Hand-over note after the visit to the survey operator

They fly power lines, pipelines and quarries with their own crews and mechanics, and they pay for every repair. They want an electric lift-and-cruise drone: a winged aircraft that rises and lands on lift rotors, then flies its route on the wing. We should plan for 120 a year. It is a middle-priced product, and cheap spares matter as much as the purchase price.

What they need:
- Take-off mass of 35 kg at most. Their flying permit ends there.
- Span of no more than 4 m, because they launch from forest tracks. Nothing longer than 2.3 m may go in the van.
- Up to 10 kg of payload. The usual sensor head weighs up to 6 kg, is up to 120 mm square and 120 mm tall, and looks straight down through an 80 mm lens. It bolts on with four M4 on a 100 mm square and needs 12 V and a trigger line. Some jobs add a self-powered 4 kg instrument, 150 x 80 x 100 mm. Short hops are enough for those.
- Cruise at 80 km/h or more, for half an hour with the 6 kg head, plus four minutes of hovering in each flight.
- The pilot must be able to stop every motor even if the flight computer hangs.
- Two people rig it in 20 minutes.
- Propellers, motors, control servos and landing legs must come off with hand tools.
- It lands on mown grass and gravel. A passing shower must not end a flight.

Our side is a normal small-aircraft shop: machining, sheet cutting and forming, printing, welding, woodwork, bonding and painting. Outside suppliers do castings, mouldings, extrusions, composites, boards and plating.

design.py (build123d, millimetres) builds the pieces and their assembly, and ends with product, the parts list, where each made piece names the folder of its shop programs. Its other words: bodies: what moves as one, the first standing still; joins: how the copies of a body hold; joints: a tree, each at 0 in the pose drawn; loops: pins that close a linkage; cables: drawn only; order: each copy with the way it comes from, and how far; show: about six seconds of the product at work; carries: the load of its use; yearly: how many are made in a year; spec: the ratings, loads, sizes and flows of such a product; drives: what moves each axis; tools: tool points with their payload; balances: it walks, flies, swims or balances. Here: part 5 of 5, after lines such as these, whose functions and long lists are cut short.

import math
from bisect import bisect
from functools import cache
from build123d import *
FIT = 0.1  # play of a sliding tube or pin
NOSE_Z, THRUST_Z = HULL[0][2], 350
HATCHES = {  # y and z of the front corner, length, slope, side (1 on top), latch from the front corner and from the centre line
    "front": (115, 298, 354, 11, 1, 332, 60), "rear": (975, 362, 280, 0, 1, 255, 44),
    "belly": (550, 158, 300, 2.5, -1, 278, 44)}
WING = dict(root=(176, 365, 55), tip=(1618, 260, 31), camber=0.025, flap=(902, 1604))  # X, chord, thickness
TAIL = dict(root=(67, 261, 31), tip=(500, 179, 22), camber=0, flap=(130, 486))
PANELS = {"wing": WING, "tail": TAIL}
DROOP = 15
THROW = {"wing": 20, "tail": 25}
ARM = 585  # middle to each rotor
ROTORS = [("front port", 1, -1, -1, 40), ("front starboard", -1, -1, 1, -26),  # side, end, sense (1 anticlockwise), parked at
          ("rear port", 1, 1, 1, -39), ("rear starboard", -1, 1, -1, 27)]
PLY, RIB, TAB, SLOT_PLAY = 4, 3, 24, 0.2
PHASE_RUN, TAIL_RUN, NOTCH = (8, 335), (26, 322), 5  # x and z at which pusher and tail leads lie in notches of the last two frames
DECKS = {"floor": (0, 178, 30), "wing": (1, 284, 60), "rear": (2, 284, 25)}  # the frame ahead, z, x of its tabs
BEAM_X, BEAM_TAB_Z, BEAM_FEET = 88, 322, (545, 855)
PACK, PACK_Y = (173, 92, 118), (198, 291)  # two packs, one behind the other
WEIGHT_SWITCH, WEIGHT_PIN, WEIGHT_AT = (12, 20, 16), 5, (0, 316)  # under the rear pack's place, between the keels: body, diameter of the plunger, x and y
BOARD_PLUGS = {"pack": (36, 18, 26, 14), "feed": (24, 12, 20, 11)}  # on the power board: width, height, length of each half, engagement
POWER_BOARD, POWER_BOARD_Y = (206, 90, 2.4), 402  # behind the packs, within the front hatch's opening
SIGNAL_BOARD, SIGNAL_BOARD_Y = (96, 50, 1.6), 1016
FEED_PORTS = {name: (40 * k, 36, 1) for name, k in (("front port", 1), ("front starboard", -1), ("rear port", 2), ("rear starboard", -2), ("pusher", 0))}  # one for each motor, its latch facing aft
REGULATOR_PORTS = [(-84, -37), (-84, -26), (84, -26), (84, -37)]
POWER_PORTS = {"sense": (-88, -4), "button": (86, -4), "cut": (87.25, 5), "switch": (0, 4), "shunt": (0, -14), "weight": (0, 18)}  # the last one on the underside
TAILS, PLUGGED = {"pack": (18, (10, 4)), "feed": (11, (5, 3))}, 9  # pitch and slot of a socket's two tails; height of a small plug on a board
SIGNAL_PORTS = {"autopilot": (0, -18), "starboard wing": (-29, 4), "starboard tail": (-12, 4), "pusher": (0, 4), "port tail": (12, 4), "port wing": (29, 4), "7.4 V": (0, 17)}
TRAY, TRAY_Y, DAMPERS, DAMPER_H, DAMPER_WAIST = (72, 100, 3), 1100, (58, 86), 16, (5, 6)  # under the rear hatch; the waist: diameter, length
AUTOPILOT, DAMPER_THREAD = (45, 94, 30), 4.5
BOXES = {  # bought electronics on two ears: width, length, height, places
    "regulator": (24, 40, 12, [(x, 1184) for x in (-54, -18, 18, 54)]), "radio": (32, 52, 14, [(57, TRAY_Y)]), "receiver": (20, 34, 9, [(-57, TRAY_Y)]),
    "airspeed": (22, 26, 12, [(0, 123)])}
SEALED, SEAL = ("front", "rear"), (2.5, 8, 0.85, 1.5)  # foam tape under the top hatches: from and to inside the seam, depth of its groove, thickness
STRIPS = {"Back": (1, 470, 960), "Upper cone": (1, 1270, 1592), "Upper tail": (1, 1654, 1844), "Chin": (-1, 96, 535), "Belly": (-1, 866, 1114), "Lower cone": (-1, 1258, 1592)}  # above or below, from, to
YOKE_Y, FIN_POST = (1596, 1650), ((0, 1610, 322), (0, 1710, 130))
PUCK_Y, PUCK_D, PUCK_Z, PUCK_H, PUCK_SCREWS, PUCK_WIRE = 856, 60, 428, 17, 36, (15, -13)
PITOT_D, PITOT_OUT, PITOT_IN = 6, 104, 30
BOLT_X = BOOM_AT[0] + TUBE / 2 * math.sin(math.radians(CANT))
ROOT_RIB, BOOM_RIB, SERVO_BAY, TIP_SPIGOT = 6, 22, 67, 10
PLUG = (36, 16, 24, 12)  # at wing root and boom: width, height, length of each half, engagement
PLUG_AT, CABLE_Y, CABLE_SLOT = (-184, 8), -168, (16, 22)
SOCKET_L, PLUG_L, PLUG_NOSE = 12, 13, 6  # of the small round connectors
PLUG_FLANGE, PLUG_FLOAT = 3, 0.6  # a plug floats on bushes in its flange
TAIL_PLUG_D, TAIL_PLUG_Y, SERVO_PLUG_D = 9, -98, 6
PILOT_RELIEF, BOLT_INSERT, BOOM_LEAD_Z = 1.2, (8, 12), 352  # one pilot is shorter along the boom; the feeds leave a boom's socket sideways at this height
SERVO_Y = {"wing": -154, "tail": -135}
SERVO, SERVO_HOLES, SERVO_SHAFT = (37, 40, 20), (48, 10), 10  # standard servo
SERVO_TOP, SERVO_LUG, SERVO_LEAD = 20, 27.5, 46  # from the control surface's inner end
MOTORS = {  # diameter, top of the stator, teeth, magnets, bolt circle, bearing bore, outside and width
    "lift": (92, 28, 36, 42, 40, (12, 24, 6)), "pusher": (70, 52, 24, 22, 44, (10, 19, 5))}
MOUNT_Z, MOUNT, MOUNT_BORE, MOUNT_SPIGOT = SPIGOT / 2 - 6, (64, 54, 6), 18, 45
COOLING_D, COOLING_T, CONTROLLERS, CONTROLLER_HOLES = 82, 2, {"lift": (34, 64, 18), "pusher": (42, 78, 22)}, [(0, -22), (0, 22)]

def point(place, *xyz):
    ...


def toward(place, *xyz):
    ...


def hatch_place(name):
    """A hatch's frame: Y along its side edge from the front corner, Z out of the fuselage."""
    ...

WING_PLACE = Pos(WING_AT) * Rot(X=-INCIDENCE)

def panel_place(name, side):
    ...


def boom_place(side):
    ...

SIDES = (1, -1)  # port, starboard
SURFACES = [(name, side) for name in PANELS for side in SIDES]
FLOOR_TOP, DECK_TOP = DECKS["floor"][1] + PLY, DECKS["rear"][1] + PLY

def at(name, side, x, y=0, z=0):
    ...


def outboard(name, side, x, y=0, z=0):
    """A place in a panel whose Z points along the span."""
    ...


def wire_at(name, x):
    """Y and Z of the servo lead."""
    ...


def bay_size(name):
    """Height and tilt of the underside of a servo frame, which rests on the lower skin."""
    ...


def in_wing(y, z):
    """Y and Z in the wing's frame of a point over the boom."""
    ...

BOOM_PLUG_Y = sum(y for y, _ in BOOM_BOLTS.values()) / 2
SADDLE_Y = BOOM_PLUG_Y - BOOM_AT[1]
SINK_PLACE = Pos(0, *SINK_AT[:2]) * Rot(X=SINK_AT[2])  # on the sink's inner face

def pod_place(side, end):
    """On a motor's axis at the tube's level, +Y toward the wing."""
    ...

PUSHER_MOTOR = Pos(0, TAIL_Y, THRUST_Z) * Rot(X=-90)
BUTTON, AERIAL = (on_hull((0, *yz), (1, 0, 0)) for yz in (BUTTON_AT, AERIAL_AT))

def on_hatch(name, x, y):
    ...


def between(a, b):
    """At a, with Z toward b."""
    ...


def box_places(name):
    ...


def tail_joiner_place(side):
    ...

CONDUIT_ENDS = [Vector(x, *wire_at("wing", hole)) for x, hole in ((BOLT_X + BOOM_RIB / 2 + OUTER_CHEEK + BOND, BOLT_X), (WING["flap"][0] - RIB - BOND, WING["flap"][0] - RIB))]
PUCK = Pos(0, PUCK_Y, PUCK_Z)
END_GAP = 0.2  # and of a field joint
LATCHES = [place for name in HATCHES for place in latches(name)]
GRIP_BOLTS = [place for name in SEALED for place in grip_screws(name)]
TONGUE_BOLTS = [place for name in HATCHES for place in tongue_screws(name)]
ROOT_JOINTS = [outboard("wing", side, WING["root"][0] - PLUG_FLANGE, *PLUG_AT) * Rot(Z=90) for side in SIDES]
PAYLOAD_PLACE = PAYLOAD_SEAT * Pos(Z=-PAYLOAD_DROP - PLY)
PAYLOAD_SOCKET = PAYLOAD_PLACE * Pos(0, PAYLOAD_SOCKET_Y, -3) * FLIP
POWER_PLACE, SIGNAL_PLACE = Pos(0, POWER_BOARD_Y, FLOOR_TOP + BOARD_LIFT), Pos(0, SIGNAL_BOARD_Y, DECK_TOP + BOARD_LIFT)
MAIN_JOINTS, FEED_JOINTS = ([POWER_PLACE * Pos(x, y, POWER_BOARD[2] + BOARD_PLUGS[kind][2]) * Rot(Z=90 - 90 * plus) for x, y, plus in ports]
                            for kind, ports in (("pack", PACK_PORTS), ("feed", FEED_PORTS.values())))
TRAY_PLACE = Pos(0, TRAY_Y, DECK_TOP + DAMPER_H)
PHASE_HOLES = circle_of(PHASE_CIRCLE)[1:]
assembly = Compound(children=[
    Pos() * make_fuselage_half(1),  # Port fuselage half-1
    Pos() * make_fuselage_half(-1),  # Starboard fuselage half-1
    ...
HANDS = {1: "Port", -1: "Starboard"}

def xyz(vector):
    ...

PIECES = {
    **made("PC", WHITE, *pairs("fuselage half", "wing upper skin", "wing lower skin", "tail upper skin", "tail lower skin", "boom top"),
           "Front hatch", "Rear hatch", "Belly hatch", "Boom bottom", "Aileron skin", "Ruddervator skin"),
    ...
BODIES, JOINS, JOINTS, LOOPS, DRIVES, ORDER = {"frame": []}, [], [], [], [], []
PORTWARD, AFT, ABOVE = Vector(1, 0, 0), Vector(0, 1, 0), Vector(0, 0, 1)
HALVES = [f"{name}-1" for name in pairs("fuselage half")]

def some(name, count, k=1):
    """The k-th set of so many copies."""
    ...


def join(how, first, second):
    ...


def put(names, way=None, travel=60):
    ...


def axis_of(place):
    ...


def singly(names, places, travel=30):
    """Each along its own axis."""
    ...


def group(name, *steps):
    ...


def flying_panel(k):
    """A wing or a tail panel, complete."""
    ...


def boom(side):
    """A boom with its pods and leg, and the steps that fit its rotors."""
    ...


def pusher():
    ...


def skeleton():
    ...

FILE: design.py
def fuselage():
    """Closes the shells over the skeleton, and fits what stands outside them."""
    sills, stubs = [f"{name.capitalize()} sill-1" for name in HATCHES], some("Tail joiner", 2)
    strips = [f"{name} seam strip-1" for name in STRIPS]
    join("glue", HALVES, [*sills, *strips, "Sink frame-1", "Tail yoke-1", "Tail ring-1", "Nose bush-1", "Puck base-1"])
    join("glue", *HALVES)
    join("press", "Sink frame-1", some("Sink insert", 4))  # melted in
    join("glue", "Tail yoke-1", [*stubs, "Fin post-1"])
    join("glue", "Fin post-1", "Fin plug-1")
    join("glue", "Fin-1", "Foot pad-3")
    join("glue", "Nose bush-1", "Pitot-1")
    steps = skeleton()
    sink = group("sink frame", put("Sink frame-1"), put(some("Sink insert", 4), -axis_of(SINK_PLACE), 20))
    port = group("port half", put(HALVES[0]), put(strips, -PORTWARD, 30), put(sink, -PORTWARD, 60), put("Arming button-1", axis_of(BUTTON), 60), put("Button nut-1", -axis_of(BUTTON), 200),
                 put("Aerial-1", axis_of(AERIAL), 120), put("Aerial nut-1", -axis_of(AERIAL), 150))
    steps.append(put(port, PORTWARD, 200))
    for k, sill in enumerate(sills, 1):
        join("press", sill, some("Latch insert", 2, k))  # melted in
        steps.append(put(group(sill[:-2].lower(), put(sill), *singly(some("Latch insert", 2, k), LATCHES[2 * k - 2 :])), -PORTWARD, 320))
    steps += [put(["Tail yoke-1", "Tail ring-1"], -PORTWARD, 250), put(HALVES[1], -PORTWARD, 200)]
    for n, (side, stub, half) in enumerate(zip(SIDES, stubs, HALVES), 1):
        root, out = f"{HANDS[side]} tail root-1", axis_of(tail_joiner_place(side))
        join("glue", root, [stub, half, f"Tail socket-{n}"])
        steps += [put(stub, out, 240), put(root, out, 340), put(f"Tail socket-{n}", out, 320)]
    for k, (name, side) in enumerate(SURFACES, 1):
        join("glue", f"{HANDS[side]} {'root block' if name == 'wing' else 'tail root'}-1", some("Lock sleeve", 2, k))
        steps.append(put(some("Lock sleeve", 2, k), axis_of(panel_place(name, side)), 40))
    for n, side in enumerate(SIDES, 1):  # each socket's leads go in ahead of it, made up: their plugs pass the root block's window one after the other
        steps += [put(f"Root socket-{n}", PORTWARD * side, 40), put(some("Socket screw", 2, n), PORTWARD * side, 30)]
    down = axis_of(between(*FIN_POST))
    post = group("fin post", put("Fin post-1"), put("Fin plug-1", down, 60))
    puck = group("puck", put("Puck base-1"), put("Satellite puck-1", ABOVE, 20), put(some("Puck screw", 2), -ABOVE, 20))
    return steps + [put(post, down, 240), put("Fin-1", down, 240), put(some("Fin screw", 2), PORTWARD, 40), put("Foot pad-3", -ABOVE, 20), put("Nose bush-1", -AFT, 30), put("Pitot-1", -AFT, 60), put(puck, ABOVE, 40)]


def equipment():
    join("glue", "Autopilot tray-1", "Autopilot-1")  # by mounting tape that peels off
    tray = group("autopilot", put("Autopilot tray-1"), put("Autopilot-1", ABOVE, 20))
    plate = group("payload plate", put("Payload plate-1"), put(["Payload socket-1", *some("Payload nut", 4)], ABOVE, 20))
    join("glue", "Payload plate-1", ["Payload socket-1", *some("Payload nut", 4)])
    outside, screws = -axis_of(SINK_PLACE), some("Sink screw", 6)
    cooled = group("pusher controller", put("Heat sink-1"), put("Pusher controller-1", -outside, 20), put(screws[4:], outside, 30))
    feeds, mains, packs = some("Feed plug", len(FEED_PORTS)), some("Main plug", 2), some("Battery pack", 2)
    for plug in feeds + mains:
        join("snap", plug, plug.replace("plug", "socket"))
    for strap, pack in zip(some("Strap", 2), packs):
        join("tie", strap, [pack, "Battery floor-1"])  # drawn tight through a buckle and closed by hook and loop
    return [put(tray, ABOVE, 200), put(some("Tray screw", 4), ABOVE, 200), put(some("Payload pillar", 4), -ABOVE, 320), put(plate, -ABOVE, 300), put(some("Payload screw", 4), -ABOVE, 300),
            put(cooled, outside, 60), put(screws[:4], outside, 30), {**put(feeds), "path": [[0, 0, 60], [0, -60, 0], [0, 0, 400]]},
            {**put(packs[0]), "path": [[0, PACK_Y[1] - PACK_Y[0], 0], [0, 0, 500]]}, put(packs[1], ABOVE, 500), {**put(some("Strap", 2)), "in_place": "tied"}, put(mains, ABOVE, 400)]


def hatches():
    steps = []
    for k, name in enumerate(HATCHES, 1):
        title, place, nose = name.capitalize(), hatch_place(name), on_hatch(name, 0, 0)
        fittings = [put(f"{title} tongue-1", -axis_of(place), 120), *singly(some("Tongue screw", 2, k), TONGUE_BOLTS[2 * k - 2 :])]
        if name in SEALED:
            join("glue", f"{title} hatch seal-1", f"{title} sill-1")
            steps.append(put(f"{title} hatch seal-1", axis_of(place), 150))
            fittings += [put(f"{title} grip-1", -axis_of(place), 120), *singly(some("Grip screw", 2, k), GRIP_BOLTS[2 * k - 2 :])]
        lid = group(f"{name} hatch", put(f"{title} hatch-1"), *fittings)
        steps += [{**put(lid), "turn": {"at": xyz(nose.position), "axis": xyz(toward(place, 1, 0, 0)), "angle": 7}, "path": [xyz(toward(nose, 0, 16, 0)), xyz(toward(place, 0, 0, 400))]},
                  *singly(some("Latch screw", 2, k), LATCHES[2 * k - 2 :])]
    return steps


def final_assembly():
    """The leads are laid before each shell is closed; the order lists only the solid pieces"""
    steps = fuselage()
    fitted, propellers = pusher()
    steps += [*fitted, put(["Main joiner-1", "Rear joiner-1"], PORTWARD, 800)]
    for k, (name, side) in enumerate(SURFACES, 1):
        steps += [put(flying_panel(k), axis_of(outboard(name, side, 0)), 450), put(some("Lock screw", 2, k), axis_of(panel_place(name, side)), 60)]
    for n, side in enumerate(SIDES, 1):
        built, rotors = boom(side)
        steps += [put(built, -ABOVE, 400), put([f"Front boom bolt-{n}", f"Rear boom bolt-{n}"], ABOVE, 80)]
        propellers += rotors
    steps += equipment() + propellers + hatches()
    ORDER.extend(steps)


final_assembly()


# ---------------------------------------------------------------- wiring

# Signal plugs on boards and boxes, bullet connectors at the controllers and the lacing to the frames are not drawn
RED, DARK, GREY = "red rubber", "black rubber", "grey rubber"
POLES = [(1, RED), (-1, DARK)]
FEED_D, PACK_LEAD_D, FEED_Z = 5, 8, 256  # 10 and 6 AWG in silicone; the height at which the feeds leave the power board
CABLES = []


def cable(d, finish, *bends, place=Pos(), side=1):
    """Straight runs between bends of three and a half diameters' radius."""
    bends = [point(place, side * x, y, z) for x, y, z in bends]
    runs = [b - a for a, b in zip(bends, bends[1:])]
    through = [(bends[0], runs[0])]
    for k, (corner, a, b) in enumerate(zip(bends[1:], runs, runs[1:])):
        reach = min(3.5 * d * math.tan(math.radians(a.get_angle(b)) / 2) + 2, a.length * (0.48 if k else 0.96), b.length * (0.48 if k < len(runs) - 2 else 0.96))
        through += [(corner - a.normalized() * reach, a), (corner + b.normalized() * reach, b)]
    CABLES.append({"d": d, "finish": finish, "through": [["frame", xyz(p), xyz(way.normalized())] for p, way in through + [(bends[-1], runs[-1])]]})


def rising(spot, z):
    """A lead that leaves a spot upward, as far as z."""
    return [tuple(spot), (*tuple(spot)[:2], z)]


def power_port(spot):
    return point(POWER_PLACE, *spot, POWER_BOARD[2] + PLUGGED)


def signal_port(name):
    return point(SIGNAL_PLACE, *SIGNAL_PORTS[name], SIGNAL_BOARD[2] + PLUGGED)


def autopilot_port(x, end):
    return point(TRAY_PLACE, x, end * (AUTOPILOT[1] / 2 - 11), TRAY[2] + AUTOPILOT[2] / 2)


def box_port(name, k=0, x=0, y=0):
    """On a box's top."""
    return point(box_places(name)[k], x, y, BOXES[name][2])


def bridge(d, finish, a, b, z, *via):
    cable(d, finish, *rising(a, z), *((x, y, z) for x, y in via), *rising(b, z)[::-1])


def abreast(cores, across, *bends, **where):
    """Cores that run side by side, each (diameter, colour, offset along across where they begin, offset square to that)."""
    bends = [Vector(p) for p in bends]
    runs = [(b - a).normalized() for a, b in zip(bends, bends[1:])]
    for d, colour, beside, above in cores:
        shifts = [across * beside + runs[0].cross(across) * above]
        for a, b in zip(runs, runs[1:] + runs[-1:]):
            shifts.append(shifts[-1] - a * (shifts[-1].dot(a + b) / a.dot(a + b)))
        cable(d, colour, *(tuple(p + shift) for p, shift in zip(bends, shifts)), **where)


def servo_lead(across, *bends, **where):
    abreast([(1.4, colour, 1.5 * k, 0) for k, colour in enumerate((DARK, RED, GREY), -1)], across, *bends, **where)


def twisted_pair(d, across, *bends, **where):
    """Plus and minus, twisted so that their fields cancel; drawn side by side"""
    abreast([(d, colour, pole * (d / 2 + FIT), 0) for pole, colour in POLES], across, *bends, **where)


def servo_socket(name):
    """The back of the socket in a servo bay's rib."""
    inner = PANELS[name]["flap"][0]
    return inner - SOCKET_L, *wire_at(name, inner - RIB)


def servo_loop(name):
    """A servo's own lead, with slack to lower it from its bay: over the servo in a wing, behind it in a tail panel."""
    inner, (_, y, z), middle = PANELS[name]["flap"][0], servo_socket(name), SERVO_Y[name]
    x, far = inner + SERVO_LEAD, inner + SERVO_BAY - 5
    if name == "tail":
        return [(*xy, z) for xy in ((inner + PLUG_L, y), (inner + 23, y), (inner + 23, y + 27), (far, y + 27), (far, y + 11), (x, y + 11), (x, middle + SERVO[1] / 2))]
    top, high = bay_size(name)[0] + SERVO[2], z + 8
    return [(inner + PLUG_L, y, z), (inner + 20, y, z), (inner + 34, y, high), (far, y, high), (far, middle - 23, high), (x, middle - 23, high), (x, middle + 12, high), (x, middle + 12, top)]


def wire_side(side):
    """One pack, and the wing, boom and tail of one side."""
    hand, socket = HANDS[side].lower(), point(ROOT_JOINTS[side < 0], 0, 0, -PLUG[2] - END_GAP)
    main, top = point(MAIN_JOINTS[side < 0], 0, 0, BOARD_PLUGS["pack"][2]), FLOOR_TOP + PACK[2]
    for pole, colour in POLES:
        x = main.X - side * pole * TAILS["pack"][0] / 2
        bridge(PACK_LEAD_D, colour, (x, PACK_Y[side < 0] + 19, top), (x, main.Y, main.Z), top + 32)
    for end, joint, wall in zip((-1, 1), FEED_JOINTS[side < 0 :: 2], (side * 109, side * 123)):
        feed, y = point(joint, 0, 0, BOARD_PLUGS["feed"][2]), socket.Y + 9 * end
        twisted_pair(FEED_D, PORTWARD, *rising(feed, FEED_Z), (feed.X, 522, FEED_Z), (wall, 566 - 8 * end, FEED_Z), (wall, 600, FEED_Z), (wall, 640, 312), (wall, y, 312), (wall, y, socket.Z), (socket.X, y, socket.Z))
    cable(4, GREY, *rising(signal_port(f"{hand} wing"), 333), (side * 61, 940, 333), (side * 61, socket.Y, 333), (side * 72, socket.Y, socket.Z), tuple(socket))
    # Through the ducts, both motors' pairs lie round their signal cable, in two bows that give 40 of spare length
    root, (y, z) = WING["root"][0] - PLUG_FLANGE + PLUG[2], in_wing(BOOM_PLUG_Y, BOOM_LEAD_Z)
    bows = [(x, y, PLUG_AT[1]) for x, y in ((root, PLUG_AT[0]), (206, PLUG_AT[0]), (232, -210), (266, CABLE_Y), (454, CABLE_Y))]
    quad = [(FEED_D, colour, 2.7 * pole * end, 2.7 * end) for end in (-1, 1) for pole, colour in POLES]
    abreast([*quad, (2.5, GREY, 0, 0)], AFT, *bows, (484, -126, 6), (514, y, z), (BOLT_X - PLUG[1] / 2, y, z), place=WING_PLACE, side=side)
    over_feeds = [(x, y, z + 7) for x, y, z in bows]
    servo_lead(AFT, *over_feeds, (484, -132, 15), (545, *wire_at("wing", BOLT_X)), tuple(CONDUIT_ENDS[0]), servo_socket("wing"), place=WING_PLACE, side=side)
    tail = lambda x: tuple(at("tail", side, x, TAIL_PLUG_Y).position)
    run = [(side * x, y, TAIL_RUN[1]) for x, y in ((TAIL_RUN[0] + 5, 1040), (TAIL_RUN[0] + 5, 1230), (TAIL_RUN[0], 1270), (TAIL_RUN[0], 1640))]
    servo_lead(PORTWARD, *rising(signal_port(f"{hand} tail"), TAIL_RUN[1]), *run, tail(5), tail(TAIL["root"][0] - END_GAP - SOCKET_L))
    servo_lead(AFT, (TAIL["root"][0] + PLUG_L, TAIL_PLUG_Y, 0), servo_socket("tail"), place=panel_place("tail", side), side=side)
    for name in PANELS:
        servo_lead(AFT, *servo_loop(name), place=panel_place(name, side), side=side)
    for end in (-1, 1):  # out of each end of the plug and along the boom's tube, under its dowels
        run = [(SADDLE_Y + end * y, z) for y, z in ((PLUG[0] / 2, 2), (28, 2), (50, -8))] + [(end * (ARM - CONTROLLERS["lift"][1] / 2), -8)]
        for d, colour, x in ((FEED_D, RED, -4), (FEED_D, DARK, 1.2), (2.5, GREY, 5.2)):
            cable(d, colour, *((x, y, z) for y, z in run), place=boom_place(side), side=side)
        for x in (-6, 0, 6):
            cable(3.5, DARK, (x, -CONTROLLERS["lift"][1] / 2, -17), (x, -46, -17), (x, -46, MOUNT_Z + 3), (x, -math.sqrt((MOTORS["lift"][4] / 2 + 6) ** 2 - x * x), MOUNT_Z + 3), place=pod_place(side, end))


def from_power_board(spot, low, x, z):
    """A thin lead that passes outside the fuses at the height low, goes aft through the front frame and up through the wing deck, to x and z over it."""
    port, wall = power_port(spot), math.copysign(106, x)
    return [*rising(port, low), (wall, port.Y + 12, low), (wall, 510, low), (x, BEAM_FEET[0], low), (x, BEAM_FEET[0], z)]


def wire_fuselage():
    controller = lambda x, y: tuple(point(SINK_PLACE, x, y, 14))
    half = CONTROLLERS["pusher"][1] / 2
    twisted_pair(FEED_D, PORTWARD, *rising(point(FEED_JOINTS[-1], 0, 0, BOARD_PLUGS["feed"][2]), FEED_Z), (0, 512, FEED_Z), (0, 540, 195), (-106, 560, 205), (-106, 830, 205), (-50, 880, 215), (-50, 930, 215),
                 controller(0, -half - 90), controller(0, -half))
    for pole, _ in POLES:
        x, y, z = box_port("airspeed", 0, 6.5 * pole)
        cable(3.2, "clear", (1.7 * pole, PITOT_IN + 8, NOSE_Z), (1.7 * pole, 55, NOSE_Z), (x, y, NOSE_Z), (x, y, z))
    for k, hole in enumerate(PHASE_HOLES, -1):
        x, end = k * PHASE_RUN[0], point(PUSHER_MOTOR, *hole, 0)
        cable(4.5, DARK, controller(x, half), controller(x, half + 20), (x, 1275, 260), (x, 1310, 260), (x, 1480, PHASE_RUN[1]), (x, 1540, PHASE_RUN[1]), (x, 1580, 366), (x, 1700, 366), (end.X, end.Y - 50, end.Z), tuple(end))
    for k, (spot, low, run, high) in enumerate(zip(REGULATOR_PORTS, (226, 222, 222, 226), (-46, -50, 50, 46), (314, 318, 318, 314))):
        inlet = box_port("regulator", k, 0, -12)
        cable(3, RED, *from_power_board(spot, low, run, high), (run, 1150, high), *rising(inlet, high)[::-1])
    outlet = lambda k, x=0: box_port("regulator", k, x, 12)
    bridge(4, RED, outlet(0), signal_port("7.4 V"), 328, (-38, 1150), (-38, 1046))
    bridge(3, RED, outlet(1, 6), autopilot_port(-12, 1), 338)
    bridge(3, RED, outlet(2, -6), autopilot_port(12, 1), 338)
    bridge(2.5, RED, outlet(1, -6), box_port("receiver", 0, 0, 12), 344)
    x, y, z = point(PAYLOAD_SOCKET, 0, 0, -SOCKET_L)
    bridge(3, RED, outlet(3), (x + 2, y, z), 327, (38, 1150), (38, 800))
    bridge(2.5, GREY, autopilot_port(-7, -1), (x - 2, y, z), 339, (-7, 800))
    bridge(4, GREY, signal_port("autopilot"), autopilot_port(0, -1), 345)
    x, y, z = signal_port("pusher")
    cable(2.5, GREY, *rising((x, y, z), 322), (6, y - 14, 322), (6, 950, 322), (6, 950, 262), *rising(point(SINK_PLACE, 0, 0, CONTROLLERS["pusher"][2]), 262)[::-1])
    bridge(2.5, GREY, box_port("radio"), autopilot_port(18, 1), 344)
    bridge(2.5, GREY, box_port("receiver"), autopilot_port(-18, 1), 349)
    cable(2.5, GREY, *from_power_board(POWER_PORTS["sense"], 218, -55, 325), (-55, 1030, 325), (-45, 1050, 340), *rising(autopilot_port(-15, -1), 340)[::-1])
    cable(2.5, GREY, *from_power_board(POWER_PORTS["cut"], 214, 55, 324), (55, 780, 324), (55, 880, 354), (55, 930, 354), *rising(box_port("receiver", 0, 0, -12), 354)[::-1])
    cable(3.5, DARK, *rising(point(PUCK, *PUCK_WIRE, 0), 364), *rising(autopilot_port(8, -1), 364)[::-1])
    x, y, z = box_port("airspeed", 0, BOXES["airspeed"][0] / 2)
    cable(2.5, GREY, (x, y, z - 5), (50, y, z - 5), (96, 146, 228), (104, 200, 232), (106, 510, 232), (41, BEAM_FEET[0], 232), (41, BEAM_FEET[0], 322), (42, 1010, 322), (42, 1045, 340), *rising(autopilot_port(16, -1), 340)[::-1])
    cable(2.5, GREY, *(tuple(point(BUTTON, 0, 0, z)) for z in (-16, -32)), (112, 560, 218), (106, 510, 218), (106, POWER_BOARD_Y + 8, 218), *rising(power_port(POWER_PORTS["button"]), 218)[::-1])
    port, low = point(POWER_PLACE, *POWER_PORTS["weight"], -PLUGGED), DECKS["floor"][1] - WEIGHT_SWITCH[2] / 2
    cable(2.5, GREY, (WEIGHT_AT[0], WEIGHT_AT[1] + WEIGHT_SWITCH[1] / 2, low), (port.X, port.Y, low), tuple(port))
    x, y, z = box_port("radio", 0, BOXES["radio"][0] / 2)
    cable(2, DARK, *(tuple(point(AERIAL, 0, 0, z)) for z in (-10, -20)), (88, y, z - 6), (x, y, z - 6))


wire_side(1)
wire_side(-1)
wire_fuselage()
LIFT = [f"{name} rotor" for name, *_ in ROTORS]


def flying(lift, push, roll, pitch, yaw, seconds):
    """Turns of the rotors and of the pusher so far, and the three controls as parts of their throw."""
    surfaces = {f"{HANDS[side].lower()} aileron": DROOP + side * roll * THROW["wing"] for side in SIDES}
    surfaces.update({f"{HANDS[side].lower()} ruddervator": (pitch + side * yaw) * THROW["tail"] for side in SIDES})
    return {"move": {**dict.fromkeys(LIFT, 360 * lift), "pusher": 360 * push, **surfaces}, "seconds": seconds, "steady": True}


product = {
    "name": "Lift-and-cruise drone",
    "yearly": 120,
    "pieces": PIECES, "bodies": BODIES, "joins": JOINS, "joints": JOINTS, "loops": LOOPS, "drives": DRIVES, "order": ORDER,
    # 44.4 V, two packs in parallel, each with its own short-circuit protection: 6 AWG, latched main plugs on the power board, shunt, main switch
    #   in hover 105 A as drawn and 140 A at 35 kg; the autopilot holds the sum of all motors to 330 A, for seconds, which lifts 1.5 times 35 kg while the pusher takes 70 A
    #   to each lift motor 35 A in hover, 78 A at full thrust, 100 A at its controller's limit: its own 80 A plug-in fuse, latched plug, 10 AWG pair and 120 A contacts
    #     through root and boom connectors, 120 A controller, three phases. The fuse bears 100 A for over a minute, and opens before wire or contacts suffer
    #   to the pusher 70 A at its controller's limit: 80 A plug-in fuse, latched plug, twisted 10 AWG along the belly to its 120 A controller, three phases to its motor
    #   to the four regulators, from between shunt and main switch: each has its own 58 V blade fuse, plug and lead
    # 7.4 V 15 A, servo regulator: signal board with a 4 A fuse for each of four servos, root or tail connector, plug in the servo's bay
    # 5 V 5 A twice, avionics regulators: the autopilot's two inputs; it feeds satellite puck, airspeed sensor and radio. The receiver has a supply lead of its own, and a second supply from the autopilot
    # 12 V 8 A, payload regulator: the socket in the payload plate, which also has trigger and data lines to the autopilot, and through it to the radio
    # Signals: nine autopilot outputs, signal board, five controllers and four servos; the packs' voltage and whole current from the power board to the autopilot
    # Stop: a latch on the power board, fed from the packs, holds the main switch. The arming button sets it, but only while the weight switch under the rear pack's place is pressed; the button's other contact or the receiver's cut output, closed for half a second,
    #   clears it and takes the supply from all five motors, without the autopilot. A bounce, a loose plug or a dead receiver leaves it as it is. The main plugs break everything. No brakes, encoders or fans
    "cables": CABLES,
    "balances": True,
    # Loading within 35 kg for take-off: 21 kg empty, with cables, glue and paint. Both packs leave 6 kg for the plate. The front pack alone, which
    # gives all 330 A, leaves the rated 10 kg: 6 on the plate and, for the balance, 4 under the rear pack's strap. The plate itself bears all 10
    "tools": [{"on": "Payload plate-1", "at": xyz(PAYLOAD_PLACE.position), "payload_kg": 10}],
    "carries": [{"on": ["Payload plate-1"], "newtons": 100}],
    "show": [flying(4, 0, 0, 0, 0, 1.5), flying(8, 4, 0, 0.4, 0, 1.5), flying(9, 7, 1, 0, 1, 1), flying(9, 10, -1, 0, -1, 1), flying(9, 13, 0, 1, 0, 1)],
    "spec": {"grams": 26500, "size": [3500, None, None]},  # the mass is an estimate: with both packs, without payload
}
